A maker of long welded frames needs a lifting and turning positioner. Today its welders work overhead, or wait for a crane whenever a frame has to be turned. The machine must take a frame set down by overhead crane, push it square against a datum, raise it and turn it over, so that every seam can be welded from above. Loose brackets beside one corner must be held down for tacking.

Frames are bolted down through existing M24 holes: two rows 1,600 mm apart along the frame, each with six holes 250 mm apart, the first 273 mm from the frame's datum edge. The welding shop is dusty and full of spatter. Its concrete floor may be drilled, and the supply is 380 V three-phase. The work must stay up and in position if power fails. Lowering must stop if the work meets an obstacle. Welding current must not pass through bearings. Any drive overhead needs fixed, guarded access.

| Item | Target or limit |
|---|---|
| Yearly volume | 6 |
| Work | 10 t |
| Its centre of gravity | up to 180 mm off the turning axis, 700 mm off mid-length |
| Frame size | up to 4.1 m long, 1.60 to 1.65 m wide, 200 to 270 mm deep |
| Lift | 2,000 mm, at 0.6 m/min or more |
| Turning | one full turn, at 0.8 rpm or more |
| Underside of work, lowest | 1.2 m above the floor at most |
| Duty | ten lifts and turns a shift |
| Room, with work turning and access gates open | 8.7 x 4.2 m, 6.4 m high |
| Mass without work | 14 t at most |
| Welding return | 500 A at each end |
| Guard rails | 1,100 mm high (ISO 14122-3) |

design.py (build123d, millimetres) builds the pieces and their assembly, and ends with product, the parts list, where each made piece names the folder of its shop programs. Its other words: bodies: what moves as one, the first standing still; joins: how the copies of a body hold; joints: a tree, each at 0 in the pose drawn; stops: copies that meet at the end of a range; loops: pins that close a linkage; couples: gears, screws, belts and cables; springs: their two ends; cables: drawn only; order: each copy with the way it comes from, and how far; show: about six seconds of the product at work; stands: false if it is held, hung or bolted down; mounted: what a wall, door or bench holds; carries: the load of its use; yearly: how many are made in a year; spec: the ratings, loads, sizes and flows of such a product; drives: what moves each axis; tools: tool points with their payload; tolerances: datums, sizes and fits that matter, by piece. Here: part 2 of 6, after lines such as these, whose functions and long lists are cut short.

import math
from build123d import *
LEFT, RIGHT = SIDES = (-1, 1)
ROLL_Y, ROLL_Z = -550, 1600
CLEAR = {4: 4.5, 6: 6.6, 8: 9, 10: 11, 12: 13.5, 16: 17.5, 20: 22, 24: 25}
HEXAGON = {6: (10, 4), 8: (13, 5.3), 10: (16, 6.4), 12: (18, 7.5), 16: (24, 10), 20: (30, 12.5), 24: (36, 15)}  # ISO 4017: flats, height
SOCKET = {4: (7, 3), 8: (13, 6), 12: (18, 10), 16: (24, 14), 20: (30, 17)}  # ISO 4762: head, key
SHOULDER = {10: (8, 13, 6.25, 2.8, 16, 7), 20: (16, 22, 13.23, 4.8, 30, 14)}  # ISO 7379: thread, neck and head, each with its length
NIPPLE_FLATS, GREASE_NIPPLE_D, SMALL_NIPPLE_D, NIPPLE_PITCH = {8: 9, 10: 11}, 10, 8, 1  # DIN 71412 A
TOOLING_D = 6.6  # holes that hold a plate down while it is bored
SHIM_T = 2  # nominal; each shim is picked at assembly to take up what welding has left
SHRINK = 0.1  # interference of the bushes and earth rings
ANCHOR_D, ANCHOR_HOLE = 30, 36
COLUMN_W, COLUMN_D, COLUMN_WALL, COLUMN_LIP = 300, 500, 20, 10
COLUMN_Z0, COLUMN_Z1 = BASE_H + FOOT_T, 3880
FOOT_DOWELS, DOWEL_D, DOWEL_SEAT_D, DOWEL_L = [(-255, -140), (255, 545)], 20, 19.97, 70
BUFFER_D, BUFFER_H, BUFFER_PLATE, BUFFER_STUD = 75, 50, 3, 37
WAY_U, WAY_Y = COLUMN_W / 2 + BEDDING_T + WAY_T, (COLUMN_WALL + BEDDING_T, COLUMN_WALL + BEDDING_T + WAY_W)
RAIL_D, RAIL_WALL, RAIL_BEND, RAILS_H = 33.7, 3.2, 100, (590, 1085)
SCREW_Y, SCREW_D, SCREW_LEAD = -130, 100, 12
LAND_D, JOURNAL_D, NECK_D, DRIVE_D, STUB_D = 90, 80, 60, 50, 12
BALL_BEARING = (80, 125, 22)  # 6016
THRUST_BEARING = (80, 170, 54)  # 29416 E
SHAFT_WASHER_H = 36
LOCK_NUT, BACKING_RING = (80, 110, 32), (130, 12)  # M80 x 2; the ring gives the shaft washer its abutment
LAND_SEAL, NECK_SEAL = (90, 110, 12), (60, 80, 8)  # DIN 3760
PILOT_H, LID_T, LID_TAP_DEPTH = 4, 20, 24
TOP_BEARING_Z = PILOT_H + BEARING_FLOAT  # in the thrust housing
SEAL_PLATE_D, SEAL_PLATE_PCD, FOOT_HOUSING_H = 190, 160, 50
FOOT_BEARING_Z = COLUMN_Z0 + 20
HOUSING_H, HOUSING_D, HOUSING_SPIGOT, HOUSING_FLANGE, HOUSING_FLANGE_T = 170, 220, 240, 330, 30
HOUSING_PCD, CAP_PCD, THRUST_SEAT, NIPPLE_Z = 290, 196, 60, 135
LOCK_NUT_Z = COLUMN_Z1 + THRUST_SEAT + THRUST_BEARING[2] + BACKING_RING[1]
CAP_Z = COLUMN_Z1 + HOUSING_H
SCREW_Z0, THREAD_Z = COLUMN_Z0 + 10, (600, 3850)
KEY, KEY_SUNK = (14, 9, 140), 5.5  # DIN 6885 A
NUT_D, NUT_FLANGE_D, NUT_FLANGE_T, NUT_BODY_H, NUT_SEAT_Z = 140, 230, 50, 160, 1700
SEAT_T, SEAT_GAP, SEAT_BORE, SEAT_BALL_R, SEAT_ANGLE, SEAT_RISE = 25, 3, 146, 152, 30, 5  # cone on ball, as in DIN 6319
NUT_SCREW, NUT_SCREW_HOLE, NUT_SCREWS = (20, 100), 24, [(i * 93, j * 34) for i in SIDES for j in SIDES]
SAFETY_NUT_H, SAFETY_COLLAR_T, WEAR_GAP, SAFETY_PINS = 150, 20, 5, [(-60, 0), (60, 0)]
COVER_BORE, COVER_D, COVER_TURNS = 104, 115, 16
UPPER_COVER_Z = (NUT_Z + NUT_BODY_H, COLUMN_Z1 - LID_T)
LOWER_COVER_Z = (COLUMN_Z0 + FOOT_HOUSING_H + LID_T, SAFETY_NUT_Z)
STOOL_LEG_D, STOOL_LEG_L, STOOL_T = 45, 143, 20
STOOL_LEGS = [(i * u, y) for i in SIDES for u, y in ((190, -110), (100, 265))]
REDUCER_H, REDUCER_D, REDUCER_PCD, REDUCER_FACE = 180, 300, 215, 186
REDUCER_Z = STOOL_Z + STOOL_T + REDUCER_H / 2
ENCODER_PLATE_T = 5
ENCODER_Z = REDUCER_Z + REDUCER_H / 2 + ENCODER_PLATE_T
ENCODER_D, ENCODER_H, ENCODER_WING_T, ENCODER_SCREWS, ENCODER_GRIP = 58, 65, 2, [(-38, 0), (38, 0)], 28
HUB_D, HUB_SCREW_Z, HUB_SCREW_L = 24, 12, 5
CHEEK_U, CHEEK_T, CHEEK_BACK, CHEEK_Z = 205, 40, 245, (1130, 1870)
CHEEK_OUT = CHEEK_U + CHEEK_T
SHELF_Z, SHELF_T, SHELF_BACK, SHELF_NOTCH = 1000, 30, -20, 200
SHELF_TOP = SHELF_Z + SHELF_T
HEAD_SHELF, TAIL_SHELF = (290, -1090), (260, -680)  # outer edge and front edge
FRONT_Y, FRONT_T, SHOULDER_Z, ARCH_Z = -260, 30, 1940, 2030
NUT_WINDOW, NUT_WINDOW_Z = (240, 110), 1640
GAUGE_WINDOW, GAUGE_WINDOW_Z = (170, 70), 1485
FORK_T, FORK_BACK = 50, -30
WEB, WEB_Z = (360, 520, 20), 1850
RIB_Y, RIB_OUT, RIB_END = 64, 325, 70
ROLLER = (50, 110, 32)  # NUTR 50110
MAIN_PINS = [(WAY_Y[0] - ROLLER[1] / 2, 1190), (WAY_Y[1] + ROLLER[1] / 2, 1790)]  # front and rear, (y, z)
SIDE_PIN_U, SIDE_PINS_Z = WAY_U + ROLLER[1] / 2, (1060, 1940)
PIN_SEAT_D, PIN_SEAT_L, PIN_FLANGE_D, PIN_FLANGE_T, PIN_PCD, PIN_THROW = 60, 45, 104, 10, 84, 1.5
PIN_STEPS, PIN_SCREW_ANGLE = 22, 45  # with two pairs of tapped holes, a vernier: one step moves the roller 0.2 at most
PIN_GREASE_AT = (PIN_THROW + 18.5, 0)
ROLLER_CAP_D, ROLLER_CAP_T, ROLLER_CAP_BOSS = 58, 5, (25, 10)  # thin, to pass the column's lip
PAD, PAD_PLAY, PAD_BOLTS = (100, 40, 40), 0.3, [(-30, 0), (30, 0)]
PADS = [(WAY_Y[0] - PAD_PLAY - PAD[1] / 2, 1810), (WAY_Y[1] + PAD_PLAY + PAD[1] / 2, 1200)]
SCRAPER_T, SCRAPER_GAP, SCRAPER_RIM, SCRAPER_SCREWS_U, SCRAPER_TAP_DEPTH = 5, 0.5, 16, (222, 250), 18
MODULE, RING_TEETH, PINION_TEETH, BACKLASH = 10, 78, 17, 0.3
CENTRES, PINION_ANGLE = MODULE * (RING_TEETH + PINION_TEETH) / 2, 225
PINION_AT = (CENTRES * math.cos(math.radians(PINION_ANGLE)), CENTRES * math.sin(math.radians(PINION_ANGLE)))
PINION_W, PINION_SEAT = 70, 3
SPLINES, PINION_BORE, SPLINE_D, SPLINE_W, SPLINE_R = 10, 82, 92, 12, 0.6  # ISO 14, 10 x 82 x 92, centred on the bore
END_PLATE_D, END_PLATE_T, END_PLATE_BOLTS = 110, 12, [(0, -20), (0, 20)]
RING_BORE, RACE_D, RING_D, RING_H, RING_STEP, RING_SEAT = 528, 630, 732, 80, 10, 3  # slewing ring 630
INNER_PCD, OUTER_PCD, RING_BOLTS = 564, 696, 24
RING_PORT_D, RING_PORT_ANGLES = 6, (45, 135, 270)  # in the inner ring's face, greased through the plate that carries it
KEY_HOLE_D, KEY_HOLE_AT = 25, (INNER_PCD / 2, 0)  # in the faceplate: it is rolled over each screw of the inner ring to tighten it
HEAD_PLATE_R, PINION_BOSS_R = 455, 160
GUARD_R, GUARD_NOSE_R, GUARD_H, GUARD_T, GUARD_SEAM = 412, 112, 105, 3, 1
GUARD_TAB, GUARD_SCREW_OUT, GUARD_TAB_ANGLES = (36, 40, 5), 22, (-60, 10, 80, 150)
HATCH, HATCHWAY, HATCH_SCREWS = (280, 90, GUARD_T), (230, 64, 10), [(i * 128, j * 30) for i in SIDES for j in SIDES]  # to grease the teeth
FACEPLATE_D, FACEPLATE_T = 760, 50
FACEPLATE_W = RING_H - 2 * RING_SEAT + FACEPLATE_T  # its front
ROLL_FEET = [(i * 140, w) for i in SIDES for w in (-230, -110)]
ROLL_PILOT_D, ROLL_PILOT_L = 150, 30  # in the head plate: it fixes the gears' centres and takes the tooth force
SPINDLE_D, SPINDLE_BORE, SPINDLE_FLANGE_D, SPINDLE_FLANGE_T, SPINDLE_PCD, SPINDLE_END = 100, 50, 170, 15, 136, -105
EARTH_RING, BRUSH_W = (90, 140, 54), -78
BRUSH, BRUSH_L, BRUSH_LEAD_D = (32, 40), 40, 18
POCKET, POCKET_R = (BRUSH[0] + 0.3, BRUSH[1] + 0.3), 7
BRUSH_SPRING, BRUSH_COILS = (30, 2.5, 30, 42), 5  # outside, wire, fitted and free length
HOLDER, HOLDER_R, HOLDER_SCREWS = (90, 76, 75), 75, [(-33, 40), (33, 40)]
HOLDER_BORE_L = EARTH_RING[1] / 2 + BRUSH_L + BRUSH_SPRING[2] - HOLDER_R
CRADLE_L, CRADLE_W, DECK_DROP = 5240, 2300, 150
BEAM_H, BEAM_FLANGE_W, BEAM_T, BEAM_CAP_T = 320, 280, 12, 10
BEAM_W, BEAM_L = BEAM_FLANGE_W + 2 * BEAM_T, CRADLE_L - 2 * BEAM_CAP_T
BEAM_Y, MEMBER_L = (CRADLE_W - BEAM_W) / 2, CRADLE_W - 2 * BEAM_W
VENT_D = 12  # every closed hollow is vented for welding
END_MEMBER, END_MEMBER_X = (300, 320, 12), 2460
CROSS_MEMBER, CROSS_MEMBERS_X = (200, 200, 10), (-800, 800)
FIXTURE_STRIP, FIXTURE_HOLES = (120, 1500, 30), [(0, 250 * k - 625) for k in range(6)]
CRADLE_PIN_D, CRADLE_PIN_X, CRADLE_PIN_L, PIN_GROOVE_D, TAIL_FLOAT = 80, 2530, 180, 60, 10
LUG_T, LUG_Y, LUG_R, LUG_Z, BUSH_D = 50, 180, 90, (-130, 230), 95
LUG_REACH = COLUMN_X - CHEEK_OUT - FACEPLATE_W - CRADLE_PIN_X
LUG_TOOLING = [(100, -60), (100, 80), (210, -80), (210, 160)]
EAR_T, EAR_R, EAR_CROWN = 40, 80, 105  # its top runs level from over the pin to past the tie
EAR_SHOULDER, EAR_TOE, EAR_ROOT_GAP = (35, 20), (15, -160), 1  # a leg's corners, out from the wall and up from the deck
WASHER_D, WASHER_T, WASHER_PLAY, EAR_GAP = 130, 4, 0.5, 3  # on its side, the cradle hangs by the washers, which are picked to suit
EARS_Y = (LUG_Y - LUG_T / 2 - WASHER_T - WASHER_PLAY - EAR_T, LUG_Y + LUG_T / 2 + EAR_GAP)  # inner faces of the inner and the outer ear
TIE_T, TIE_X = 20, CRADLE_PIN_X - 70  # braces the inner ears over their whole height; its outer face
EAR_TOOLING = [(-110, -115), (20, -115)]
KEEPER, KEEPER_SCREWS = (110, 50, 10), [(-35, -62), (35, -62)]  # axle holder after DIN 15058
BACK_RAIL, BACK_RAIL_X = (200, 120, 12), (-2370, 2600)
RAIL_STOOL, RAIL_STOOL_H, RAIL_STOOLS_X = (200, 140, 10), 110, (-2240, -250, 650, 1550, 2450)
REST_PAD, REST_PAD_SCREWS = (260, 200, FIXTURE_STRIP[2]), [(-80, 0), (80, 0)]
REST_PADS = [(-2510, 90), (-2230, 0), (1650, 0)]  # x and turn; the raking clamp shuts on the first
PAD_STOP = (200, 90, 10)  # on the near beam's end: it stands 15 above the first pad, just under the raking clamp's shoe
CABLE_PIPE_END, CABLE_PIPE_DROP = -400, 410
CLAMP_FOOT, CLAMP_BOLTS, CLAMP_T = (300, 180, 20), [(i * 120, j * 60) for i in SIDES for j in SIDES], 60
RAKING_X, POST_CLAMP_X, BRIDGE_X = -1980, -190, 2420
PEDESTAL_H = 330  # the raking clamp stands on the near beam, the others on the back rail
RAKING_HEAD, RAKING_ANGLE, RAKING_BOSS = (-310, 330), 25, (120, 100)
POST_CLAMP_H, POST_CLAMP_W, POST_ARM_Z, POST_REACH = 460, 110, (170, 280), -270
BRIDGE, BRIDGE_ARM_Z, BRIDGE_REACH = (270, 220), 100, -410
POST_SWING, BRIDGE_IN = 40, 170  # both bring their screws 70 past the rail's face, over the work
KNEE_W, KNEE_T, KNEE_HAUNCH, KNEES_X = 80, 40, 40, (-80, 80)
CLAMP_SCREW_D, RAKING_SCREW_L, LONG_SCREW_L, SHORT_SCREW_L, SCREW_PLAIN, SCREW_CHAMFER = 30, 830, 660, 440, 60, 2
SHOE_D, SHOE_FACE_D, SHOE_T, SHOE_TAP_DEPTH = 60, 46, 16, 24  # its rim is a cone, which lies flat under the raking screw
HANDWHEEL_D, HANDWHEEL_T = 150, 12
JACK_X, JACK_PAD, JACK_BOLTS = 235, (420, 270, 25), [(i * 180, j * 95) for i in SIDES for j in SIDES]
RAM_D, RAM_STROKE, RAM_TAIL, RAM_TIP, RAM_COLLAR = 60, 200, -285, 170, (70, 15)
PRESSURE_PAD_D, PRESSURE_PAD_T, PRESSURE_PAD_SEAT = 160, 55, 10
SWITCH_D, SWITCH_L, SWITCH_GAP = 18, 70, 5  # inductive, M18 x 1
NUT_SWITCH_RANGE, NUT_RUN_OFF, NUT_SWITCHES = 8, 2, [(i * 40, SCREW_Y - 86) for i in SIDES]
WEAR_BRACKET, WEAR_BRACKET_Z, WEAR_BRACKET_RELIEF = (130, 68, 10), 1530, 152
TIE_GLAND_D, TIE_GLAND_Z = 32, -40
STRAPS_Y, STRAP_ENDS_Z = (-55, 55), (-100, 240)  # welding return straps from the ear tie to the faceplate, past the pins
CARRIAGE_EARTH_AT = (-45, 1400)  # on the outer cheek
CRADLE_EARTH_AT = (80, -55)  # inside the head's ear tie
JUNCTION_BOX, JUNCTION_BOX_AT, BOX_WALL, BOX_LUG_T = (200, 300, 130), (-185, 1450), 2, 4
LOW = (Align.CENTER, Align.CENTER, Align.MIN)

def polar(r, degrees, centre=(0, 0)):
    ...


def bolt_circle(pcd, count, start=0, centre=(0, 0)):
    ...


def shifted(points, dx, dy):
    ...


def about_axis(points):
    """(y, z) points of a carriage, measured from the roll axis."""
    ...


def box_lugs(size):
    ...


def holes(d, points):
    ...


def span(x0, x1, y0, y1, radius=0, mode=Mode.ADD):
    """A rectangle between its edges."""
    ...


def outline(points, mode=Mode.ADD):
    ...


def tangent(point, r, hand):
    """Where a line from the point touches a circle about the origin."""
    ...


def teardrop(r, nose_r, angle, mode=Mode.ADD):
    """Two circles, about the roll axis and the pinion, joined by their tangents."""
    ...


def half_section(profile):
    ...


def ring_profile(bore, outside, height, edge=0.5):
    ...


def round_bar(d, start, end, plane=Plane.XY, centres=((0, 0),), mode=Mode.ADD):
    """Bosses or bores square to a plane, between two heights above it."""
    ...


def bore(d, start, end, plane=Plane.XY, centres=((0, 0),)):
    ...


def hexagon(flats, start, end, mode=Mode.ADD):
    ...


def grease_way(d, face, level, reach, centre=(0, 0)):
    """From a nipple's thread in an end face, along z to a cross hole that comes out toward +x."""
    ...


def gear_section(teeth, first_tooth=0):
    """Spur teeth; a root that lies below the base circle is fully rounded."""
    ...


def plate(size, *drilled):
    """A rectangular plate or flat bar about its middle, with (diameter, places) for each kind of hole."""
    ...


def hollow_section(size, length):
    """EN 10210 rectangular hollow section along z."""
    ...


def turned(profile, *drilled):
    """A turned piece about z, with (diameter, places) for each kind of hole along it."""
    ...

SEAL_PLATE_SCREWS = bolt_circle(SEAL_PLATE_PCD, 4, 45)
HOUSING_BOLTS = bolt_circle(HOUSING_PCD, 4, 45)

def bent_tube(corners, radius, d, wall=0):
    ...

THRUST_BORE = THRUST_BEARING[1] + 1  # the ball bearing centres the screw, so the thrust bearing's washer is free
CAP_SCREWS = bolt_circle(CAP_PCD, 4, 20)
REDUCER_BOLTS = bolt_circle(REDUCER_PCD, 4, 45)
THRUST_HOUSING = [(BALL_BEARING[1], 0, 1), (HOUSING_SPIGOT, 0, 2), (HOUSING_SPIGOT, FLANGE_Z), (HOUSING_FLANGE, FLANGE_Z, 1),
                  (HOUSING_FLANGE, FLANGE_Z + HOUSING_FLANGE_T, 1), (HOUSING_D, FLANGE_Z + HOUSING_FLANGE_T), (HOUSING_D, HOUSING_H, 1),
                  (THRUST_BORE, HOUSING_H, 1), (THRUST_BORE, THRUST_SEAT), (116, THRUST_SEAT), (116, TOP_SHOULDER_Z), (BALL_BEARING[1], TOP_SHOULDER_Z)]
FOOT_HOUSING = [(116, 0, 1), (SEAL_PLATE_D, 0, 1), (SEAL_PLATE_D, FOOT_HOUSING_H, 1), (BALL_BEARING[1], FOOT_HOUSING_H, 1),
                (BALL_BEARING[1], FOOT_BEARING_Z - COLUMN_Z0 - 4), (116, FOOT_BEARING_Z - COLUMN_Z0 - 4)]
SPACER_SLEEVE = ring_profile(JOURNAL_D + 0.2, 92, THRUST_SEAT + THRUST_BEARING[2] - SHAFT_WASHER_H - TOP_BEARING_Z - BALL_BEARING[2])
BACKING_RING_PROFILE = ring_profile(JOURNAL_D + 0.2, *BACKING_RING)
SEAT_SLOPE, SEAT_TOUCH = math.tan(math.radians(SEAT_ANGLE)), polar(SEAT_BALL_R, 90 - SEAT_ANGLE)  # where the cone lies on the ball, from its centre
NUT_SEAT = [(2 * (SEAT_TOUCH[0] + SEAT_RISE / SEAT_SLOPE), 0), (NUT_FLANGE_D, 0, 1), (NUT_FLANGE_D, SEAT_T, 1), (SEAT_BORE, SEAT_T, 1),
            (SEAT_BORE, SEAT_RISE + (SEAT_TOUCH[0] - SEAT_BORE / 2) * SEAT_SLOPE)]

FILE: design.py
def lid_profile(outside, pilot, seal):
    """A bearing lid on z = 0 with its pilot below, and a seat for a lip seal on the bearing's side."""
    return [(seal[1], -PILOT_H, 0.5), (pilot - 0.1, -PILOT_H, 0.5), (pilot - 0.1, 0), (outside, 0, 1), (outside, LID_T, 1),
            (seal[0] + 2, LID_T, 0.5), (seal[0] + 2, seal[2] + 1 - PILOT_H), (seal[1], seal[2] + 1 - PILOT_H)]


SEAL_PLATE = lid_profile(SEAL_PLATE_D, BALL_BEARING[1], LAND_SEAL)
THRUST_CAP = lid_profile(HOUSING_D, THRUST_BORE, NECK_SEAL)


def make_thrust_housing():
    with BuildPart() as housing:
        revolve(half_section(THRUST_HOUSING), Axis.Z)
        bore(CLEAR[16], 0, HOUSING_H, centres=HOUSING_BOLTS)
        bore(8, 0, LID_TAP_DEPTH, centres=SEAL_PLATE_SCREWS)
        bore(8, HOUSING_H - LID_TAP_DEPTH, HOUSING_H, centres=CAP_SCREWS)
        bore(GREASE_NIPPLE_D, -HOUSING_D, 0, Plane.XZ, [(0, NIPPLE_Z)])  # the nipple faces the hood's door
    return housing.part


def make_thrust_cap():
    return turned(THRUST_CAP, (CLEAR[8], CAP_SCREWS))


def make_seal_plate():
    return turned(SEAL_PLATE, (CLEAR[8], SEAL_PLATE_SCREWS))


def make_foot_housing():
    return turned(FOOT_HOUSING, (CLEAR[8], SEAL_PLATE_SCREWS))


def make_spacer_sleeve():
    return turned(SPACER_SLEEVE)


def make_backing_ring():
    return turned(BACKING_RING_PROFILE)


def make_nut_seat():
    return turned(NUT_SEAT, (NUT_SCREW_HOLE, NUT_SCREWS))


STOOL_TAP_DEPTH = 45


def make_stool_leg():
    with BuildPart() as leg:
        round_bar(STOOL_LEG_D, 0, STOOL_LEG_L)
        bore(16, STOOL_LEG_L - STOOL_TAP_DEPTH, STOOL_LEG_L)
    return leg.part


def shim(side, slot):
    with BuildPart() as leaf:
        with BuildSketch():
            RectangleRounded(side, side, 5)
            with Locations((side / 2, 0)):
                SlotCenterToCenter(side, slot, mode=Mode.SUBTRACT)
        extrude(amount=SHIM_T)
    return leaf.part


def make_stool_shim():
    return shim(STOOL_LEG_D, CLEAR[16])


def make_stool_plate():
    with BuildPart() as top:
        with BuildSketch() as blank:
            span(-225, 225, -150, -40)
            span(-135, 135, -40, 300)  # narrow beside the motor's flange
            fillet(blank.vertices(), 20)
            holes(90, [(0, 0)])
            holes(CLEAR[16], STOOL_LEGS)
            holes(CLEAR[12], REDUCER_BOLTS)
        extrude(amount=STOOL_T)
    return top.part


def make_encoder_plate():
    with BuildPart() as disc:
        with BuildSketch():
            Circle(REDUCER_PCD / 2 + 22)
            holes(STUB_D + 8, [(0, 0)])
            holes(CLEAR[12], REDUCER_BOLTS)
            holes(4, ENCODER_SCREWS)
        extrude(amount=ENCODER_PLATE_T)
    return disc.part


# ---------------------------------------------------------------- carriage

PIN_SCREWS = bolt_circle(PIN_PCD, 2, PIN_SCREW_ANGLE)
RING_PORTS = [polar(INNER_PCD / 2, angle) for angle in RING_PORT_ANGLES]
INNER_BOLTS, OUTER_BOLTS = bolt_circle(INNER_PCD, RING_BOLTS, 7.5), bolt_circle(OUTER_PCD, RING_BOLTS, 7.5)
HOLDER_HOLES = [(y, j * (HOLDER_R + z)) for j in SIDES for y, z in HOLDER_SCREWS]
GUARD_TABS = [(polar(GUARD_R + GUARD_T, angle), angle) for angle in GUARD_TAB_ANGLES]
NOSE_TAB = (polar(GUARD_NOSE_R + GUARD_T, PINION_ANGLE, PINION_AT), PINION_ANGLE)
CHEEK_OUTLINE = about_axis([(TAIL_SHELF[1] + 20, SHELF_TOP), (SHELF_BACK, SHELF_TOP), (SHELF_BACK, CHEEK_Z[0]), (CHEEK_BACK, CHEEK_Z[0]),
                            (CHEEK_BACK, CHEEK_Z[1]), (SHELF_BACK, CHEEK_Z[1]), (SHELF_BACK - 70, SHOULDER_Z), (FRONT_Y - FRONT_T - 20, SHOULDER_Z),
                            (FRONT_Y - FRONT_T - 20, SHELF_TOP + 380), (TAIL_SHELF[1] + 20, SHELF_TOP + 30)])


def pin_screws(centres):
    return [hole for centre in centres for hole in bolt_circle(PIN_PCD, 4, PIN_SCREW_ANGLE, centre)]


def pin_seats(centres):
    holes(PIN_SEAT_D, centres)
    holes(8, pin_screws(centres))


def cheek_holes():
    pin_seats(about_axis(MAIN_PINS))
    holes(CLEAR[12], [(y, z + along) for y, z in about_axis(PADS) for along, _ in PAD_BOLTS])


def make_outer_cheek():
    with BuildPart() as cheek:
        with BuildSketch():
            outline(CHEEK_OUTLINE)
            cheek_holes()
            holes(8, about_axis([*shifted(box_lugs(JUNCTION_BOX), *JUNCTION_BOX_AT), CARRIAGE_EARTH_AT]))
        extrude(amount=CHEEK_T)
    return cheek.part


def ring_plate(driven):
    """The inner cheek, drawn out to carry the slewing ring; the ring's seat is on top if driven, else underneath."""
    toe = CHEEK_OUTLINE[0]
    with BuildPart() as cheek:
        with BuildSketch():
            outline(CHEEK_OUTLINE)
            if driven:
                teardrop(HEAD_PLATE_R, PINION_BOSS_R, PINION_ANGLE)
                span(PINION_AT[0] - PINION_BOSS_R + 10, FRONT_Y - ROLL_Y, toe[1], 0)
                holes(ROLL_PILOT_D, [PINION_AT])
            else:
                Circle(HEAD_PLATE_R)
                outline([toe, (FRONT_Y - ROLL_Y, toe[1]), (FRONT_Y - ROLL_Y, 0), tangent(toe, HEAD_PLATE_R, -1)])
            cheek_holes()
            holes(SPINDLE_D + 12, [(0, 0)])
            holes(16, INNER_BOLTS)
            holes(GREASE_NIPPLE_D, RING_PORTS)
            holes(8, HOLDER_HOLES + [polar(GUARD_SCREW_OUT, angle, root) for root, angle in GUARD_TABS + [NOSE_TAB] * driven])
        extrude(amount=CHEEK_T)
        with BuildSketch(Plane.XY.offset(CHEEK_T - RING_SEAT if driven else 0)):
            Circle(INNER_SEAT[1] / 2)
            Circle(INNER_SEAT[0] / 2, mode=Mode.SUBTRACT)
        extrude(amount=RING_SEAT, mode=Mode.SUBTRACT)
    return cheek.part


INNER_SEAT, OUTER_SEAT = (RING_BORE - 0.2, RACE_D + 4), (RACE_D - 4, RING_D + 0.2)  # they centre the rings, which the bolts hold by friction


def make_head_plate():
    return ring_plate(True)


def make_tail_plate():
    return ring_plate(False)


def shelf(outer, front, feet=()):
    with BuildPart() as floor:
        with BuildSketch():
            span(-CHEEK_OUT - 15, outer, front, SHELF_BACK, radius=15)
            with Locations((0, 0)):
                SlotCenterToCenter(-2 * SCREW_Y, SHELF_NOTCH, rotation=90, mode=Mode.SUBTRACT)
            if feet:
                holes(CLEAR[20], feet)
        extrude(amount=SHELF_T)
    return floor.part


ROLL_FOOT_HOLES = [(-CHEEK_OUT - w, ROLL_Y + PINION_AT[0] + y) for y, w in ROLL_FEET]


def make_head_shelf():
    return shelf(*HEAD_SHELF, ROLL_FOOT_HOLES)


def make_tail_shelf():
    return shelf(*TAIL_SHELF)


def make_carriage_front():
    shoulder = SHOULDER_Z - SHELF_TOP
    with BuildPart() as front:
        with BuildSketch():
            with BuildLine():
                Polyline((-CHEEK_U, shoulder), (-CHEEK_U, 0), (CHEEK_U, 0), (CHEEK_U, shoulder))
                ThreePointArc((CHEEK_U, shoulder), (0, ARCH_Z - SHELF_TOP), (-CHEEK_U, shoulder))
            make_face()
            with Locations((0, NUT_WINDOW_Z - SHELF_TOP)):
                SlotOverall(*NUT_WINDOW, mode=Mode.SUBTRACT)  # to grease the nut and gauge its wear
            with Locations((0, GAUGE_WINDOW_Z - SHELF_TOP)):
                SlotOverall(*GAUGE_WINDOW, mode=Mode.SUBTRACT)  # to set the gaps of the nut's switches
        extrude(amount=FRONT_T)
    return front.part


def make_nut_fork():
    with BuildPart() as fork:
        with BuildSketch():
            span(-CHEEK_U, CHEEK_U, FRONT_Y, FORK_BACK)
            SlotCenterToCenter(-2 * SCREW_Y, SEAT_BORE, rotation=90, mode=Mode.SUBTRACT)
            holes(NUT_SCREW_HOLE, shifted(NUT_SCREWS, 0, SCREW_Y))
        extrude(amount=FORK_T)
    return fork.part


def make_wear_bracket():
    with BuildPart() as bracket:
        with BuildSketch():
            span(-WEAR_BRACKET[0] / 2, WEAR_BRACKET[0] / 2, FRONT_Y, FRONT_Y + WEAR_BRACKET[1])
            holes(WEAR_BRACKET_RELIEF, [(0, SCREW_Y)])
            holes(SWITCH_D + 0.5, NUT_SWITCHES)
        extrude(amount=WEAR_BRACKET[2])
    return bracket.part


def make_carriage_web():
    with BuildPart() as web:
        with BuildSketch():
            outline([(25, 0), (WEB[0], 0), (WEB[0], -25), (25, -WEB[1]), (0, -WEB[1]), (0, -25)])
        extrude(amount=WEB[2])
    return web.part


RIB_SEATS = [(0, z - ROLL_Z) for z in SIDE_PINS_Z]
RIB_ENDS_Z = (SIDE_PINS_Z[0] - RIB_END, SIDE_PINS_Z[1] + RIB_END)
SCRAPER_SCREWS = [(u, RIB_Y + CHEEK_T / 2) for u in SCRAPER_SCREWS_U]


def make_roller_rib():
    with BuildPart() as rib:
        with BuildSketch() as blank:
            span(CHEEK_U - SIDE_PIN_U, RIB_OUT - SIDE_PIN_U, RIB_ENDS_Z[0] - ROLL_Z, RIB_ENDS_Z[1] - ROLL_Z)
            fillet(blank.vertices().group_by(Axis.X)[-1], 60)
            span(-RIB_OUT, CHEEK_OUT - SIDE_PIN_U, CHEEK_Z[0] - ROLL_Z, CHEEK_Z[1] - ROLL_Z, mode=Mode.SUBTRACT)  # it straddles the cheek
            pin_seats(RIB_SEATS)
        extrude(amount=CHEEK_T)
        for start in (ROLL_Z - RIB_ENDS_Z[0] - SCRAPER_TAP_DEPTH, ROLL_Z - RIB_ENDS_Z[1]):
            bore(8, start, start + SCRAPER_TAP_DEPTH, Plane.XZ, [(u - SIDE_PIN_U, CHEEK_T / 2) for u in SCRAPER_SCREWS_U])
    return rib.part


def make_way_scraper():
    """Takes weld spatter off the way's three running faces, ahead of the rollers."""
    root = COLUMN_W / 2 + COLUMN_LIP + 2
    with BuildPart() as scraper:
        with BuildSketch():
            span(root, SCRAPER_SCREWS_U[1] + SCRAPER_RIM, WAY_Y[0] - SCRAPER_RIM, WAY_Y[1] + SCRAPER_RIM, radius=6)
            span(0, WAY_U + SCRAPER_GAP, WAY_Y[0] - SCRAPER_GAP, WAY_Y[1] + SCRAPER_GAP, mode=Mode.SUBTRACT)
            holes(CLEAR[8] + 1, SCRAPER_SCREWS)
        extrude(amount=SCRAPER_T)
    return scraper.part


PIN_END = PIN_SEAT_L + ROLLER[2] - 0.5  # short of the roller, so that the cap clamps it
PIN_JOURNAL_D = ROLLER[0] - 0.03
ROLLER_PIN = [(0, -PIN_FLANGE_T), (PIN_FLANGE_D, -PIN_FLANGE_T, 1), (PIN_FLANGE_D, 0, 0.5), (PIN_SEAT_D - 0.04, 0), (PIN_SEAT_D - 0.04, PIN_END), (0, PIN_END)]
PIN_RECESS = (ROLLER_CAP_BOSS[0] + 1, ROLLER_CAP_BOSS[1] + 1)
PIN_GREASE_WAY = (SMALL_NIPPLE_D, -PIN_FLANGE_T, PIN_SEAT_L + ROLLER[2] / 2, PIN_THROW + PIN_JOURNAL_D / 2, PIN_GREASE_AT)  # to the groove in the roller's bore
ROLLER_CAP = [(0, -ROLLER_CAP_BOSS[1]), (ROLLER_CAP_BOSS[0], -ROLLER_CAP_BOSS[1], 0.5), (ROLLER_CAP_BOSS[0], 0), (ROLLER_CAP_D, 0, 0.5),
              (ROLLER_CAP_D, ROLLER_CAP_T, 1), (0, ROLLER_CAP_T)]


def make_roller_pin():
    """The journal is eccentric; a ring of holes in the flange indexes it to set the roller on its way."""
    with BuildPart() as pin:
        revolve(half_section(ROLLER_PIN), Axis.Z)
        bore(PIN_FLANGE_D, PIN_SEAT_L, PIN_END)
        round_bar(PIN_JOURNAL_D, PIN_SEAT_L, PIN_END, centres=[(PIN_THROW, 0)])
        chamfer(pin.edges().group_by(Axis.Z)[-1], 1)
        bore(CLEAR[12], -PIN_FLANGE_T, PIN_END, centres=[(PIN_THROW, 0)])
        bore(PIN_RECESS[0], PIN_END - PIN_RECESS[1], PIN_END, centres=[(PIN_THROW, 0)])
        bore(CLEAR[8], -PIN_FLANGE_T, 0, centres=bolt_circle(PIN_PCD, PIN_STEPS, PIN_SCREW_ANGLE))
        grease_way(*PIN_GREASE_WAY)
    return pin.part


def make_roller_cap():
    return turned(ROLLER_CAP, (12, [(0, 0)]))


def make_keeper_pad():
    return plate(PAD, (12, PAD_BOLTS))


# ---------------------------------------------------------------- roll heads

SPINDLE_BOLTS = bolt_circle(SPINDLE_PCD, 4, 45)
FACEPLATE_TOOLING, PINION_TOOLING = bolt_circle(540, 4, 20), bolt_circle(120, 4, 45)
EARTH_RING_W = BRUSH_W + EARTH_RING[2] / 2
SPINDLE = [(SPINDLE_BORE, SPINDLE_END, 1), (EARTH_RING[0] + SHRINK, SPINDLE_END, 1), (EARTH_RING[0] + SHRINK, EARTH_RING_W), (SPINDLE_D - 0.06, EARTH_RING_W, 1),
           (SPINDLE_D - 0.06, FACEPLATE_W), (SPINDLE_FLANGE_D, FACEPLATE_W, 1), (SPINDLE_FLANGE_D, FACEPLATE_W + SPINDLE_FLANGE_T, 1),
           (SPINDLE_BORE, FACEPLATE_W + SPINDLE_FLANGE_T, 2)]
EARTH_RING_PROFILE = ring_profile(*EARTH_RING, 1)
BRIDGE_W = -CHEEK_T - HOLDER[1]  # where the bridge lies on the brush holders
STUB_FLANGE_D, STUB_FLANGE_T, STUB_SCREWS, STUB_TAP_DEPTH = 104, 5, bolt_circle(70, 2), 16  # the flange keeps the earth ring on when it is hot
STUB_TIP = SPINDLE_END - BRIDGE_W + ENCODER_PLATE_T + ENCODER_GRIP
ENCODER_STUB = [(0, -8), (SPINDLE_BORE - 0.06, -8, 1), (SPINDLE_BORE - 0.06, 0), (STUB_FLANGE_D, 0, 0.5), (STUB_FLANGE_D, STUB_FLANGE_T, 0.5),
                (STUB_D, STUB_FLANGE_T), (STUB_D, STUB_TIP, 0.5), (0, STUB_TIP)]
SPINDLE_BUSH_BORE = 32
SPINDLE_BUSH = [(SPINDLE_BUSH_BORE, -20, 2), (SPINDLE_BORE - 0.3, -20, 1), (SPINDLE_BORE - 0.3, 0), (STUB_FLANGE_D, 0, 0.5), (STUB_FLANGE_D, STUB_FLANGE_T, 0.5),
                (SPINDLE_BUSH_BORE, STUB_FLANGE_T, 2)]


def spline_section():
    """Straight-sided splines, whose roots lie inside the bore."""
    with BuildSketch() as splines:
        with PolarLocations(0, SPLINES // 2, angular_range=180):
            RectangleRounded(SPLINE_D, SPLINE_W, SPLINE_R)
    return splines.sketch


def make_pinion():
    with BuildPart() as pinion:
        extrude(gear_section(PINION_TEETH), amount=PINION_W)
        bore(PINION_BORE, 0, PINION_W)
        chamfer(pinion.edges().filter_by(GeomType.CIRCLE).filter_by(lambda e: abs(e.radius - PINION_BORE / 2) < 0.01), 1)
        extrude(spline_section(), amount=PINION_W, mode=Mode.SUBTRACT)
        bore(TOOLING_D, 0, PINION_W, centres=PINION_TOOLING)
    return pinion.part


def make_reducer_shim():
    return shim(70, CLEAR[20])


def make_pinion_end_plate():
    with BuildPart() as disc:
        round_bar(END_PLATE_D, 0, END_PLATE_T)
        bore(CLEAR[12], 0, END_PLATE_T, centres=END_PLATE_BOLTS)
    return disc.part


GUARD_FLANK = math.degrees(math.acos((GUARD_R - GUARD_NOSE_R) / CENTRES))  # from the pinion round to where the straight flanks touch
FLANK_L = CENTRES * math.sin(math.radians(GUARD_FLANK))
HATCH_PLANE = Plane((*polar(FLANK_L / 2, 90 - GUARD_FLANK, polar(GUARD_R + GUARD_T, -GUARD_FLANK)), GUARD_H / 2), polar(1, 90 - GUARD_FLANK), polar(1, -GUARD_FLANK))


def make_gear_guard_band():
    """The nose points along +x; the seam lies in the middle of one flank, the hatchway in the other."""
    with BuildPart() as band:
        with BuildSketch():
            teardrop(GUARD_R + GUARD_T, GUARD_NOSE_R + GUARD_T, 0)
            teardrop(GUARD_R, GUARD_NOSE_R, 0, Mode.SUBTRACT)
            with Locations(Rot(0, 0, GUARD_FLANK) * Pos(GUARD_R, -FLANK_L / 2)):
                Rectangle(4 * GUARD_T, GUARD_SEAM, mode=Mode.SUBTRACT)
        extrude(amount=GUARD_H)
        with BuildSketch(HATCH_PLANE):
            RectangleRounded(*HATCHWAY)
        extrude(amount=-GUARD_T, mode=Mode.SUBTRACT)
        bore(4, -GUARD_T, 0, HATCH_PLANE, HATCH_SCREWS)
    return band.part


def make_guard_hatch():
    with BuildPart() as hatch:
        with BuildSketch():
            RectangleRounded(*HATCH[:2], HATCHWAY[2])
            holes(CLEAR[4], HATCH_SCREWS)
        extrude(amount=HATCH[2])
    return hatch.part


def make_gear_guard_face():
    with BuildPart() as face:
        with BuildSketch():
            teardrop(GUARD_R + GUARD_T, GUARD_NOSE_R + GUARD_T, 0)
            holes(FACEPLATE_D + 10, [(0, 0)])
        extrude(amount=GUARD_T)
    return face.part


def make_ring_guard_band():
    with BuildPart() as band:
        with BuildSketch(Plane.XZ):
            span(GUARD_R, GUARD_R + GUARD_T, 0, GUARD_H)
        revolve(axis=Axis.Z, revolution_arc=360 - math.degrees(GUARD_SEAM / GUARD_R))
    return band.part


def make_ring_guard_face():
    with BuildPart() as face:
        round_bar(2 * (GUARD_R + GUARD_T), 0, GUARD_T)
        bore(FACEPLATE_D + 10, 0, GUARD_T)
    return face.part


def make_guard_tab():
    with BuildPart() as tab:
        with BuildSketch() as blank:
            span(0, GUARD_TAB[0], -GUARD_TAB[1] / 2, GUARD_TAB[1] / 2)
            fillet(blank.vertices().group_by(Axis.X)[-1], 10)
            holes(CLEAR[8] + 1, [(GUARD_SCREW_OUT, 0)])
        extrude(amount=GUARD_TAB[2])
    return tab.part


def make_faceplate():
    """Its front lies on z = 0, the ring's seat on top."""
    with BuildPart() as disc:
        with BuildSketch():
            Circle(FACEPLATE_D / 2)
            holes(SPINDLE_D, [(0, 0)])
            holes(CLEAR[16], OUTER_BOLTS)
            holes(12, SPINDLE_BOLTS + [(y, -STRAP_ENDS_Z[1]) for y in STRAPS_Y])
            holes(KEY_HOLE_D, [KEY_HOLE_AT])
            holes(TOOLING_D, FACEPLATE_TOOLING)
        extrude(amount=FACEPLATE_T)
        with BuildSketch(Plane.XY.offset(FACEPLATE_T)):
            Circle(OUTER_SEAT[1] / 2)
            Circle(OUTER_SEAT[0] / 2, mode=Mode.SUBTRACT)
        extrude(amount=-RING_SEAT, mode=Mode.SUBTRACT)
    return disc.part


def make_faceplate_lug():
    low, high = ((LUG_REACH, z) for z in LUG_Z)
    with BuildPart() as lug:
        with BuildSketch():
            with BuildLine():
                Polyline(tangent(low, LUG_R, -1), low, high, tangent(high, LUG_R, 1))
                ThreePointArc(tangent(high, LUG_R, 1), (-LUG_R, 0), tangent(low, LUG_R, -1))
            make_face()
            holes(BUSH_D, [(0, 0)])
            holes(TOOLING_D, LUG_TOOLING)
        extrude(amount=LUG_T)
    return lug.part


LUG_BUSH = ring_profile(CRADLE_PIN_D + SHRINK + 0.05, BUSH_D + SHRINK, LUG_T, 1)  # its bore closes as it is pressed in
PIN_BODY_D, PIN_HEAD = CRADLE_PIN_D - 0.25, 28  # 80 b9: the play takes up what welding leaves between ears and lug
CRADLE_PIN = [(0, PIN_HEAD - CRADLE_PIN_L), (PIN_BODY_D, PIN_HEAD - CRADLE_PIN_L, 4), (PIN_BODY_D, PIN_HEAD, 2), (0, PIN_HEAD)]
PIN_GROOVE_W = KEEPER[2] + 0.5  # room for the rolling tolerance of the keeper plate
CRADLE_PIN_GREASE_WAY = (GREASE_NIPPLE_D, PIN_HEAD, LUG_Y - EARS_Y[1] - EAR_T, PIN_BODY_D / 2)  # to the middle of the bush


def make_lug_bush():
    return turned(LUG_BUSH)


def make_lug_washer():
    with BuildPart() as washer:
        round_bar(WASHER_D, 0, WASHER_T)
        bore(CRADLE_PIN_D + 0.5, 0, WASHER_T)
    return washer.part


def make_cradle_pin():
    with BuildPart() as pin:
        revolve(half_section(CRADLE_PIN), Axis.Z)
        with BuildSketch(Plane.XZ):
            span(PIN_GROOVE_D / 2, CRADLE_PIN_D, 0, PIN_GROOVE_W)
        revolve(axis=Axis.Z, mode=Mode.SUBTRACT)
        grease_way(*CRADLE_PIN_GREASE_WAY)
    return pin.part


KEEPER_DROP = (PIN_GROOVE_D + KEEPER[1]) / 2 + 0.5


def make_pin_keeper():
    return plate(KEEPER, (CLEAR[8], shifted(KEEPER_SCREWS, 0, KEEPER_DROP)))


def make_spindle():
    with BuildPart() as spindle:
        revolve(half_section(SPINDLE), Axis.Z)
        bore(CLEAR[12], FACEPLATE_W, FACEPLATE_W + SPINDLE_FLANGE_T, centres=SPINDLE_BOLTS)
        bore(4, SPINDLE_END, SPINDLE_END + STUB_TAP_DEPTH, centres=STUB_SCREWS)
    return spindle.part


def make_earth_ring():
    return turned(EARTH_RING_PROFILE)


def make_brush_holder():
    with BuildPart() as holder:
        Box(*HOLDER, align=LOW)
        with BuildSketch():
            RectangleRounded(*POCKET, POCKET_R)
        extrude(amount=HOLDER_BORE_L, mode=Mode.SUBTRACT)
        bore(BRUSH_LEAD_D, HOLDER_BORE_L, HOLDER[2])
        bore(CLEAR[8], -HOLDER[1], HOLDER[1], Plane.XZ, HOLDER_SCREWS)
    return holder.part


def make_brush_spring():
    outside, wire, fitted, _ = BRUSH_SPRING
    with BuildPart() as spring:
        round_bar(outside, 0, fitted)
        bore(outside - 2 * wire, 0, fitted)
    return spring.part


def make_encoder_stub():
    return turned(ENCODER_STUB, (CLEAR[4], STUB_SCREWS))


def make_spindle_bush():
    return turned(SPINDLE_BUSH, (CLEAR[4], STUB_SCREWS))


def make_holder_bridge():
    """Clamps both brush holders; it carries the cable's gland at the head and the encoder at the tail."""
    return plate((HOLDER[0] + 10, 2 * (HOLDER_R + HOLDER[2]), ENCODER_PLATE_T), (TIE_GLAND_D, [(0, 0)]), (CLEAR[8], HOLDER_HOLES), (4, ENCODER_SCREWS))


# ---------------------------------------------------------------- cradle

REST_PAD_HOLES = [polar(along, turn, (x, 0)) for x, turn in REST_PADS for along, _ in REST_PAD_SCREWS]
CLAMPS_X = (POST_CLAMP_X, BRIDGE_X)
CLAMP_HOLES = [(x + a, b) for x in CLAMPS_X for a, b in CLAMP_BOLTS]
PIPE_X, PIPE_Y = END_MEMBER[0] / 2 - END_MEMBER_X + RAIL_D / 2, (RAIL_D - MEMBER_L) / 2
CABLE_PIPE_PATH = [(0, -PIPE_Y - 200, 0), (0, 0, 0), (CABLE_PIPE_END - PIPE_X, 0, 0)]


def make_beam_web():
    return plate((BEAM_L, BEAM_H, BEAM_T))


def make_beam_flange():
    return plate((BEAM_L, BEAM_FLANGE_W, BEAM_T))


def make_tapped_beam_flange():
    return plate((BEAM_L, BEAM_FLANGE_W, BEAM_T), (12, REST_PAD_HOLES))


def make_beam_diaphragm():
    with BuildPart() as diaphragm:
        with BuildSketch() as blank:
            Rectangle(BEAM_FLANGE_W, BEAM_H - 2 * BEAM_T)
            chamfer(blank.vertices(), 20)
            holes(120, [(0, 0)])
        extrude(amount=BEAM_CAP_T)
    return diaphragm.part


def make_beam_cap():
    return plate((BEAM_W, BEAM_H, BEAM_CAP_T), (VENT_D, [(0, 40 - BEAM_H / 2)]))


def vented_member(size, length):
    with BuildPart() as member:
        add(hollow_section(size, length))
        bore(VENT_D, 0, size[1], Plane.XZ, [(0, length / 2)])
    return member.part


def make_end_member():
    return vented_member(END_MEMBER, MEMBER_L)


def make_cross_member():
    return vented_member(CROSS_MEMBER, MEMBER_L)


def make_rail_stool():
    return vented_member(RAIL_STOOL, RAIL_STOOL_H)


def make_clamp_pedestal():
    return vented_member(RAIL_STOOL, PEDESTAL_H)


def make_pedestal_top():
    return plate(CLAMP_FOOT, (12, CLAMP_BOLTS))


def make_back_rail():
    with BuildPart() as rail:
        add(hollow_section(BACK_RAIL, BACK_RAIL_X[1] - BACK_RAIL_X[0]))
        bore(12, -BACK_RAIL[1], 0, Plane.XZ, [(y, x - BACK_RAIL_X[0]) for x, y in CLAMP_HOLES])
    return rail.part


def cradle_ear(float_by):
    (width, height, wall), middle = END_MEMBER, END_MEMBER_X - CRADLE_PIN_X
    inner, outer = ([(middle + i * (width / 2 + off), up - DECK_DROP) for off, up in (EAR_SHOULDER, EAR_TOE)] for i in SIDES)
    with BuildPart() as ear:
        with BuildSketch():
            with BuildLine():
                Polyline((0, EAR_R), (-EAR_CROWN, EAR_R), *inner, *outer[::-1], tangent(outer[0], EAR_R, 1))
                ThreePointArc(tangent(outer[0], EAR_R, 1), polar(EAR_R, 45), (0, EAR_R))
            make_face()
            with Locations((middle, -DECK_DROP - height / 2)):
                RectangleRounded(width + 2 * EAR_ROOT_GAP, height, 2 * wall, mode=Mode.SUBTRACT)
            if float_by:
                SlotCenterToCenter(2 * float_by, CRADLE_PIN_D, mode=Mode.SUBTRACT)
            else:
                holes(CRADLE_PIN_D, [(0, 0)])
            holes(8, KEEPER_SCREWS)
            holes(TOOLING_D, EAR_TOOLING)
        extrude(amount=EAR_T)
    return ear.part


def make_head_ear():
    return cradle_ear(0)

def make_slotted_head_ear():
    """Of wear plate: its pin passes the roll's torque to the slot's flat flanks, on one line."""
    return cradle_ear(TAIL_FLOAT)


def make_tail_ear():
    return cradle_ear(TAIL_FLOAT)


def make_ear_tie():
    with BuildPart() as tie:
        with BuildSketch():
            span(-EARS_Y[0], EARS_Y[0], -DECK_DROP, EAR_R)
            holes(TIE_GLAND_D, [(0, TIE_GLAND_Z)])
            holes(8, [CRADLE_EARTH_AT])
            holes(12, [(y, STRAP_ENDS_Z[0]) for y in STRAPS_Y])
        extrude(amount=TIE_T)
    return tie.part


def make_fixture_strip():
    return plate(FIXTURE_STRIP, (24, FIXTURE_HOLES))


def make_jack_pad():
    return plate(JACK_PAD, (20, JACK_BOLTS))


SINK_D = 27  # for ISO 10642 M12


def make_rest_pad():
    with BuildPart() as pad:
        Box(*REST_PAD, align=LOW)
        with Locations(*[(x, y, REST_PAD[2]) for x, y in REST_PAD_SCREWS]):
            CounterSinkHole(CLEAR[12] / 2, SINK_D / 2, counter_sink_angle=90)
    return pad.part


def make_pad_stop():
    return plate(PAD_STOP)


def make_cable_pipe():
    return bent_tube(CABLE_PIPE_PATH, RAIL_BEND, RAIL_D, RAIL_WALL)


# ---------------------------------------------------------------- clamps

RAKING_PLANE = Plane((*RAKING_HEAD, CLAMP_T / 2), z_dir=polar(1, 90 - RAKING_ANGLE))
PRESSURE_PAD = [(RAM_D + 0.2, -PRESSURE_PAD_SEAT, 1), (PRESSURE_PAD_D, -PRESSURE_PAD_SEAT, 8), (PRESSURE_PAD_D, PRESSURE_PAD_T - PRESSURE_PAD_SEAT, 2),
                (34, PRESSURE_PAD_T - PRESSURE_PAD_SEAT, 1), (34, 20), (CLEAR[20], 20), (CLEAR[20], 0), (RAM_D + 0.2, 0)]


def make_clamp_foot():
    return plate(CLAMP_FOOT, (CLEAR[12], CLAMP_BOLTS))


def make_raking_arm():
    """A post, and an arm whose screw rakes down to the pad on the cradle's corner."""
    across, along = RAKING_BOSS
    boss = [polar(j * along / 2, 90 - RAKING_ANGLE, polar(i * across / 2, -RAKING_ANGLE, RAKING_HEAD)) for i, j in ((1, 1), (-1, 1), (-1, -1), (0.75, -1))]
    with BuildPart() as arm:
        with BuildSketch():
            outline([(-100, 0), (90, 0), (90, 485), (-30, 485), (-60, 250), (-130, 200), *boss, (-220, 130), (-100, 65)])
        extrude(amount=CLAMP_T)
        bore(CLAMP_SCREW_D, -along, along, RAKING_PLANE)
    return arm.part


def make_post_arm():
    with BuildPart() as arm:
        with BuildSketch() as blank:
            span(-POST_CLAMP_W / 2, POST_CLAMP_W / 2, 0, POST_CLAMP_H)
            span(POST_REACH - 55, 0, *POST_ARM_Z)
            fillet(blank.vertices().filter_by(lambda v: v.Y > 0), 20)
        extrude(amount=CLAMP_T)
        bore(CLAMP_SCREW_D, -POST_CLAMP_H, 0, Plane.XZ, [(POST_REACH, CLAMP_T / 2)])
    return arm.part


def make_bridge_arm():
    with BuildPart() as arm:
        with BuildSketch():
            span(BRIDGE_REACH - 55, BRIDGE[0] / 2, BRIDGE_ARM_Z, BRIDGE[1], radius=20)
        extrude(amount=CLAMP_T)
        bore(CLAMP_SCREW_D, -BRIDGE[1], 0, Plane.XZ, [(x, CLAMP_T / 2) for x in (BRIDGE_REACH, 0)])
    return arm.part


def make_bridge_knee():
    """Stands on the foot, and carries the bridge out toward -x."""
    half, reach = KNEE_W / 2, BRIDGE_IN - CLAMP_T / 2
    with BuildPart() as knee:
        with BuildSketch():
            outline([(half, 0), (half, BRIDGE[1] - KNEE_HAUNCH), (half - KNEE_HAUNCH, BRIDGE[1]), (-reach, BRIDGE[1]), (-reach, BRIDGE_ARM_Z),
                     (-half - KNEE_HAUNCH, BRIDGE_ARM_Z), (-half, BRIDGE_ARM_Z - KNEE_HAUNCH), (-half, 0)])
        extrude(amount=KNEE_T)
    return knee.part


def clamp_screw(length):
    with BuildPart() as screw:
        round_bar(CLAMP_SCREW_D, 0, length)
        chamfer(screw.edges().filter_by(GeomType.CIRCLE), SCREW_CHAMFER)
        bore(12, 0, SHOE_TAP_DEPTH)
    return screw.part


def make_raking_screw():
    return clamp_screw(RAKING_SCREW_L)


def make_long_clamp_screw():
    return clamp_screw(LONG_SCREW_L)


def make_short_clamp_screw():
    return clamp_screw(SHORT_SCREW_L)


SHOE_SINK_Z = 1 - SHOE_T  # its screw's head lies below the face
SHOE_RIM_Z = (SHOE_D - SHOE_FACE_D) / 2 * math.tan(math.radians(RAKING_ANGLE)) - SHOE_T
CLAMP_SHOE = [(SINK_D, -SHOE_T), (SHOE_FACE_D, -SHOE_T), (SHOE_D, SHOE_RIM_Z), (SHOE_D, 0, 0.5), (CLEAR[12], 0),
              (CLEAR[12], SHOE_SINK_Z + (SINK_D - CLEAR[12]) / 2), (SINK_D, SHOE_SINK_Z)]


def make_clamp_shoe():
    return turned(CLAMP_SHOE)


def make_handwheel():
    with BuildPart() as wheel:
        with BuildSketch():
            Circle(HANDWHEEL_D / 2)
            holes(CLAMP_SCREW_D + 0.3, [(0, 0)])
            holes(32, bolt_circle(90, 6))
        extrude(amount=HANDWHEEL_T)
    return wheel.part


def make_pressure_pad():
    return turned(PRESSURE_PAD)


# ---------------------------------------------------------------- bought: fasteners


def hex_bolt(d, length):
    with BuildPart() as bolt:
        round_bar(d, -length, 0)
        chamfer(bolt.edges().group_by(Axis.Z)[0], 0.6)
        hexagon(HEXAGON[d][0], 0, HEXAGON[d][1])
    return bolt.part


def cap_screw(d, length):
    head, key = SOCKET[d]
    with BuildPart() as screw:
        revolve(half_section([(0, -length), (d, -length, 0.4), (d, 0), (head, 0), (head, d, d / 12), (0, d)]), Axis.Z)
        hexagon(key, 0.45 * d, d, Mode.SUBTRACT)
    return screw.part


def countersunk_screw(d, length):
    with BuildPart() as screw:
        revolve(half_section([(0, -length), (d, -length, 0.6), (d, -0.62 * d), (2.24 * d, 0), (0, 0)]), Axis.Z)
        hexagon(8, -0.4 * d, 0, Mode.SUBTRACT)
    return screw.part


def shoulder_screw(d, length):
    """Its shoulder seats on z = 0."""
    m, below, neck, neck_l, head, head_h = SHOULDER[d]
    with BuildPart() as screw:
        revolve(half_section([(0, -below), (m, -below, 0.6), (m, -neck_l), (neck, -neck_l), (neck, 0), (d, 0, 0.3), (d, length), (head, length),
                              (head, length + head_h, 0.6), (0, length + head_h)]), Axis.Z)
        hexagon(d / 2, length + 0.4 * head_h, length + head_h, Mode.SUBTRACT)
    return screw.part


def make_clinch_nut():
    return turned([(6, -0.9), (8.7, -0.9), (8.7, 0), (11, 0), (11, 4), (6, 4)])


def make_hub_screw():
    with BuildPart() as screw:
        revolve(half_section([(0, -HUB_SCREW_L), (4, -HUB_SCREW_L, 0.7), (4, 0), (0, 0)]), Axis.Z)
        hexagon(2, -2, 0, Mode.SUBTRACT)
    return screw.part


def make_foot_washer():
    return turned([(25, 0), (44, 0), (44, 4), (25, 4)])


def make_dowel():
    return turned([(0, 0), (DOWEL_D, 0, 2), (DOWEL_D, DOWEL_L, 2), (0, DOWEL_L)])


ANCHOR_H, ANCHOR_NUT_H = 65, 30


def make_anchor_stud():
    """What stands above the grout."""
    return turned([(0, 0), (ANCHOR_D, 0), (ANCHOR_D, ANCHOR_H, 2), (0, ANCHOR_H)])


def make_anchor_nut():
    with BuildPart() as nut:
        round_bar(58, 0, 5)
        hexagon(46, 5, ANCHOR_NUT_H)
        bore(ANCHOR_D, 0, ANCHOR_NUT_H)
    return nut.part


GREASE_NIPPLE_DEEP = 5.5  # length of the thread
GREASE_NIPPLE_BODY = 3  # height of the hexagon
GREASE_NIPPLE_ANGLE = 0  # the head's lean from the thread's axis
GREASE_NIPPLE_Z = 3  # height at which the head's axis leaves the thread's
GREASE_NIPPLE_OUT = 0  # along the head's axis to its foot
GREASE_NIPPLE_HEAD = 6.5  # diameter of the head's bead, which the coupler grips


def grease_nipple(d):
    lean = math.radians(GREASE_NIPPLE_ANGLE)
    along = (math.sin(lean), 0, math.cos(lean))
    with BuildPart() as nipple:
        Cylinder(d / 2, GREASE_NIPPLE_DEEP, align=(Align.CENTER, Align.CENTER, Align.MAX))
        chamfer(nipple.edges().group_by(Axis.Z)[0], 0.6)
        with BuildSketch():
            RegularPolygon(NIPPLE_FLATS[d] / 2, 6, major_radius=False, rotation=30)  # a flat faces +x
        extrude(amount=GREASE_NIPPLE_BODY)
        with BuildSketch(Plane(origin=(0, 0, GREASE_NIPPLE_Z), x_dir=(along[2], 0, -along[0]), z_dir=(0, -1, 0))):  # half the head
            f = GREASE_NIPPLE_OUT
            Polygon((0, 0), (3, 0), (3, f), (2.45, f + 1.4), (2.45, f + 2.8), (GREASE_NIPPLE_HEAD / 2, f + 3.8), (GREASE_NIPPLE_HEAD / 2, f + 4.9), (1.6, f + 7.5), (0, f + 7.5), align=None)
        revolve(axis=Axis((0, 0, GREASE_NIPPLE_Z), along))
        with Locations(Plane(origin=(0, 0, GREASE_NIPPLE_Z), x_dir=(along[2], 0, -along[0]), z_dir=along).offset(GREASE_NIPPLE_OUT + 7.5)):
            Cylinder(1, 1, mode=Mode.SUBTRACT)
            with Locations((0, 0, -0.9)):
                Sphere(0.9)  # the ball that closes it
        with Locations((0, 0, -GREASE_NIPPLE_DEEP)):
            Cylinder(1.25, GREASE_NIPPLE_DEEP + GREASE_NIPPLE_Z, align=(Align.CENTER, Align.CENTER, Align.MIN), mode=Mode.SUBTRACT)
    return nipple.part


def make_buffer_plate():
    return turned([(0, -BUFFER_STUD), (12, -BUFFER_STUD, 1), (12, 0), (BUFFER_D, 0), (BUFFER_D, BUFFER_PLATE), (0, BUFFER_PLATE)])


def make_buffer_rubber():
    return turned([(0, BUFFER_PLATE), (BUFFER_D, BUFFER_PLATE), (BUFFER_D, BUFFER_H, 4), (0, BUFFER_H)])


# ---------------------------------------------------------------- bought: bearings, seals and lift screw

LOCK_THREAD_Z = (LOCK_NUT_Z - 6, LOCK_NUT_Z + LOCK_NUT[2] + 3)


def make_ball_bearing_inner():
    d, outside, width = BALL_BEARING
    with BuildPart() as ring:
        revolve(half_section(ring_profile(d, d + 14, width, 1)), Axis.Z)
        with Locations((0, 0, width / 2)):
            Torus((d + outside) / 4, 6.5)  # the row of balls
    return ring.part


def make_ball_bearing_outer():
    d, outside, width = BALL_BEARING
    with BuildPart() as ring:
        revolve(half_section(ring_profile(outside - 14, outside, width, 1)), Axis.Z)
        with Locations((0, 0, width / 2)):
            Torus((d + outside) / 4, 6.6, mode=Mode.SUBTRACT)
    return ring.part


def make_thrust_shaft_washer():
    d, outside, height = THRUST_BEARING
    low = height - SHAFT_WASHER_H
    return turned([(d, low), (100, low), (120, 10.1), (outside - 8, 27.1), (outside - 20, 44), (outside - 20, height), (d, height, 1)])


def make_thrust_housing_washer():
    outside = THRUST_BEARING[1]
    return turned([(120, 0), (outside, 0, 1), (outside, 27), (outside - 8, 27), (120, 10)])


def lip_seal(size):
    d, outside, width = size
    return turned([(d + 4, 0), (outside, 0), (outside, width, 0.5), (outside - 4, width), (outside - 4, 2), (d + 7, 2), (d + 4, width - 2), (d, width - 2), (d, width - 3)])


def make_land_seal():
    return lip_seal(LAND_SEAL)


def make_neck_seal():
    return lip_seal(NECK_SEAL)


def make_lock_nut():
    """Tightened by a pin socket and locked by its own screws, both from above."""
    pcd, top = (LOCK_NUT[0] + LOCK_NUT[1]) / 2, LOCK_NUT[2]
    with BuildPart() as nut:
        revolve(half_section(ring_profile(*LOCK_NUT, 1)), Axis.Z)
        bore(8, top - 10, top, centres=bolt_circle(pcd, 4))
        with BuildSketch(Plane.XY.offset(top)):
            with PolarLocations(pcd / 2, 4, 45):
                RegularPolygon(2.5, 6, major_radius=False)
        extrude(amount=-4, mode=Mode.SUBTRACT)
    return nut.part


def make_drive_key():
    with BuildPart() as key:
        with BuildSketch():
            SlotOverall(KEY[2], KEY[0])
        extrude(amount=KEY[1])
    return key.part


def make_lift_screw():
    """Bought with its ends machined: it is longer than the lathe. Its foot is at z = 0."""
    steps = [(JOURNAL_D, FOOT_BEARING_Z + BALL_BEARING[2]), (LAND_D, THREAD_Z[0]), (SCREW_D, THREAD_Z[1]), (LAND_D, COLUMN_Z1 + TOP_BEARING_Z),
             (JOURNAL_D, LOCK_THREAD_Z[1]), (NECK_D, CAP_Z + LID_T + 15), (DRIVE_D, ENCODER_Z - 15), (STUB_D, ENCODER_Z + ENCODER_GRIP)]
    profile, low = [(0, 0)], 0
    for k, (d, top) in enumerate(steps):
        profile += [(d, low, 1) if k <= 2 else (d, low), (d, top - SCREW_Z0, 1) if k >= 2 else (d, top - SCREW_Z0)]
        low = top - SCREW_Z0
    with BuildPart() as screw:
        revolve(half_section(profile + [(0, low)]), Axis.Z)
        with BuildSketch(Plane.XZ.offset(DRIVE_D / 2 - KEY_SUNK)):
            with Locations((0, REDUCER_Z - SCREW_Z0)):
                SlotOverall(KEY[2] + 0.2, KEY[0] - 0.04, rotation=90)  # P9
        extrude(amount=KEY[1], mode=Mode.SUBTRACT)
    return screw.part


NUT_FLAT = NUT_FLANGE_D / 2 - 2


def make_load_nut():
    with BuildPart() as nut:
        revolve(half_section([(SCREW_D + 0.2, -NUT_FLANGE_T), (NUT_FLANGE_D, -NUT_FLANGE_T, 1), (NUT_FLANGE_D, 0, 1), (NUT_D, 0),
                              (NUT_D, NUT_BODY_H, 2), (SCREW_D + 0.2, NUT_BODY_H)]), Axis.Z)
        with BuildSketch(Plane.XZ):
            with Locations((0, SEAT_GAP + SEAT_RISE - SEAT_TOUCH[1])):
                Circle(SEAT_BALL_R)
            span(NUT_D / 2, NUT_FLANGE_D / 2, 0, NUT_BODY_H, mode=Mode.INTERSECT)
        revolve(axis=Axis.Z)  # ball shoulder
        bore(16, -NUT_FLANGE_T, 0, centres=NUT_SCREWS)
        bore(12.1, -NUT_FLANGE_T, -15, centres=SAFETY_PINS)
        for d, start in ((4, 0), (10, NUT_FLAT - 12), (20, NUT_FLAT)):  # grease way, thread and spot face
            bore(d, start, NUT_FLANGE_D, Plane.XZ, [(0, -NUT_FLANGE_T / 2 - 5)])
    return nut.part


def make_safety_nut():
    with BuildPart() as nut:
        round_bar(NUT_FLANGE_D, 0, SAFETY_COLLAR_T)
        round_bar(NUT_D, 0, SAFETY_NUT_H)
        bore(SCREW_D + 0.2, 0, SAFETY_NUT_H)
        round_bar(12, SAFETY_NUT_H, SAFETY_NUT_H + WEAR_GAP + 22, centres=SAFETY_PINS)
    return nut.part


def spiral_cover(length):
    """Telescopic spring of wound strip; each turn steps out by the strip's thickness."""
    step, turn = (COVER_D - COVER_BORE) / (COVER_TURNS + 2), length / COVER_TURNS
    outside = [(COVER_BORE + step * (k + 3), turn * (k + end)) for k in range(COVER_TURNS) for end in (0, 1)]
    return turned([(COVER_BORE, 0), *outside, (COVER_D - 3 * step, length)])


def make_upper_cover_spring():
    return spiral_cover(UPPER_COVER_Z[1] - UPPER_COVER_Z[0])


def make_lower_cover_spring():
    return spiral_cover(LOWER_COVER_Z[1] - LOWER_COVER_Z[0])
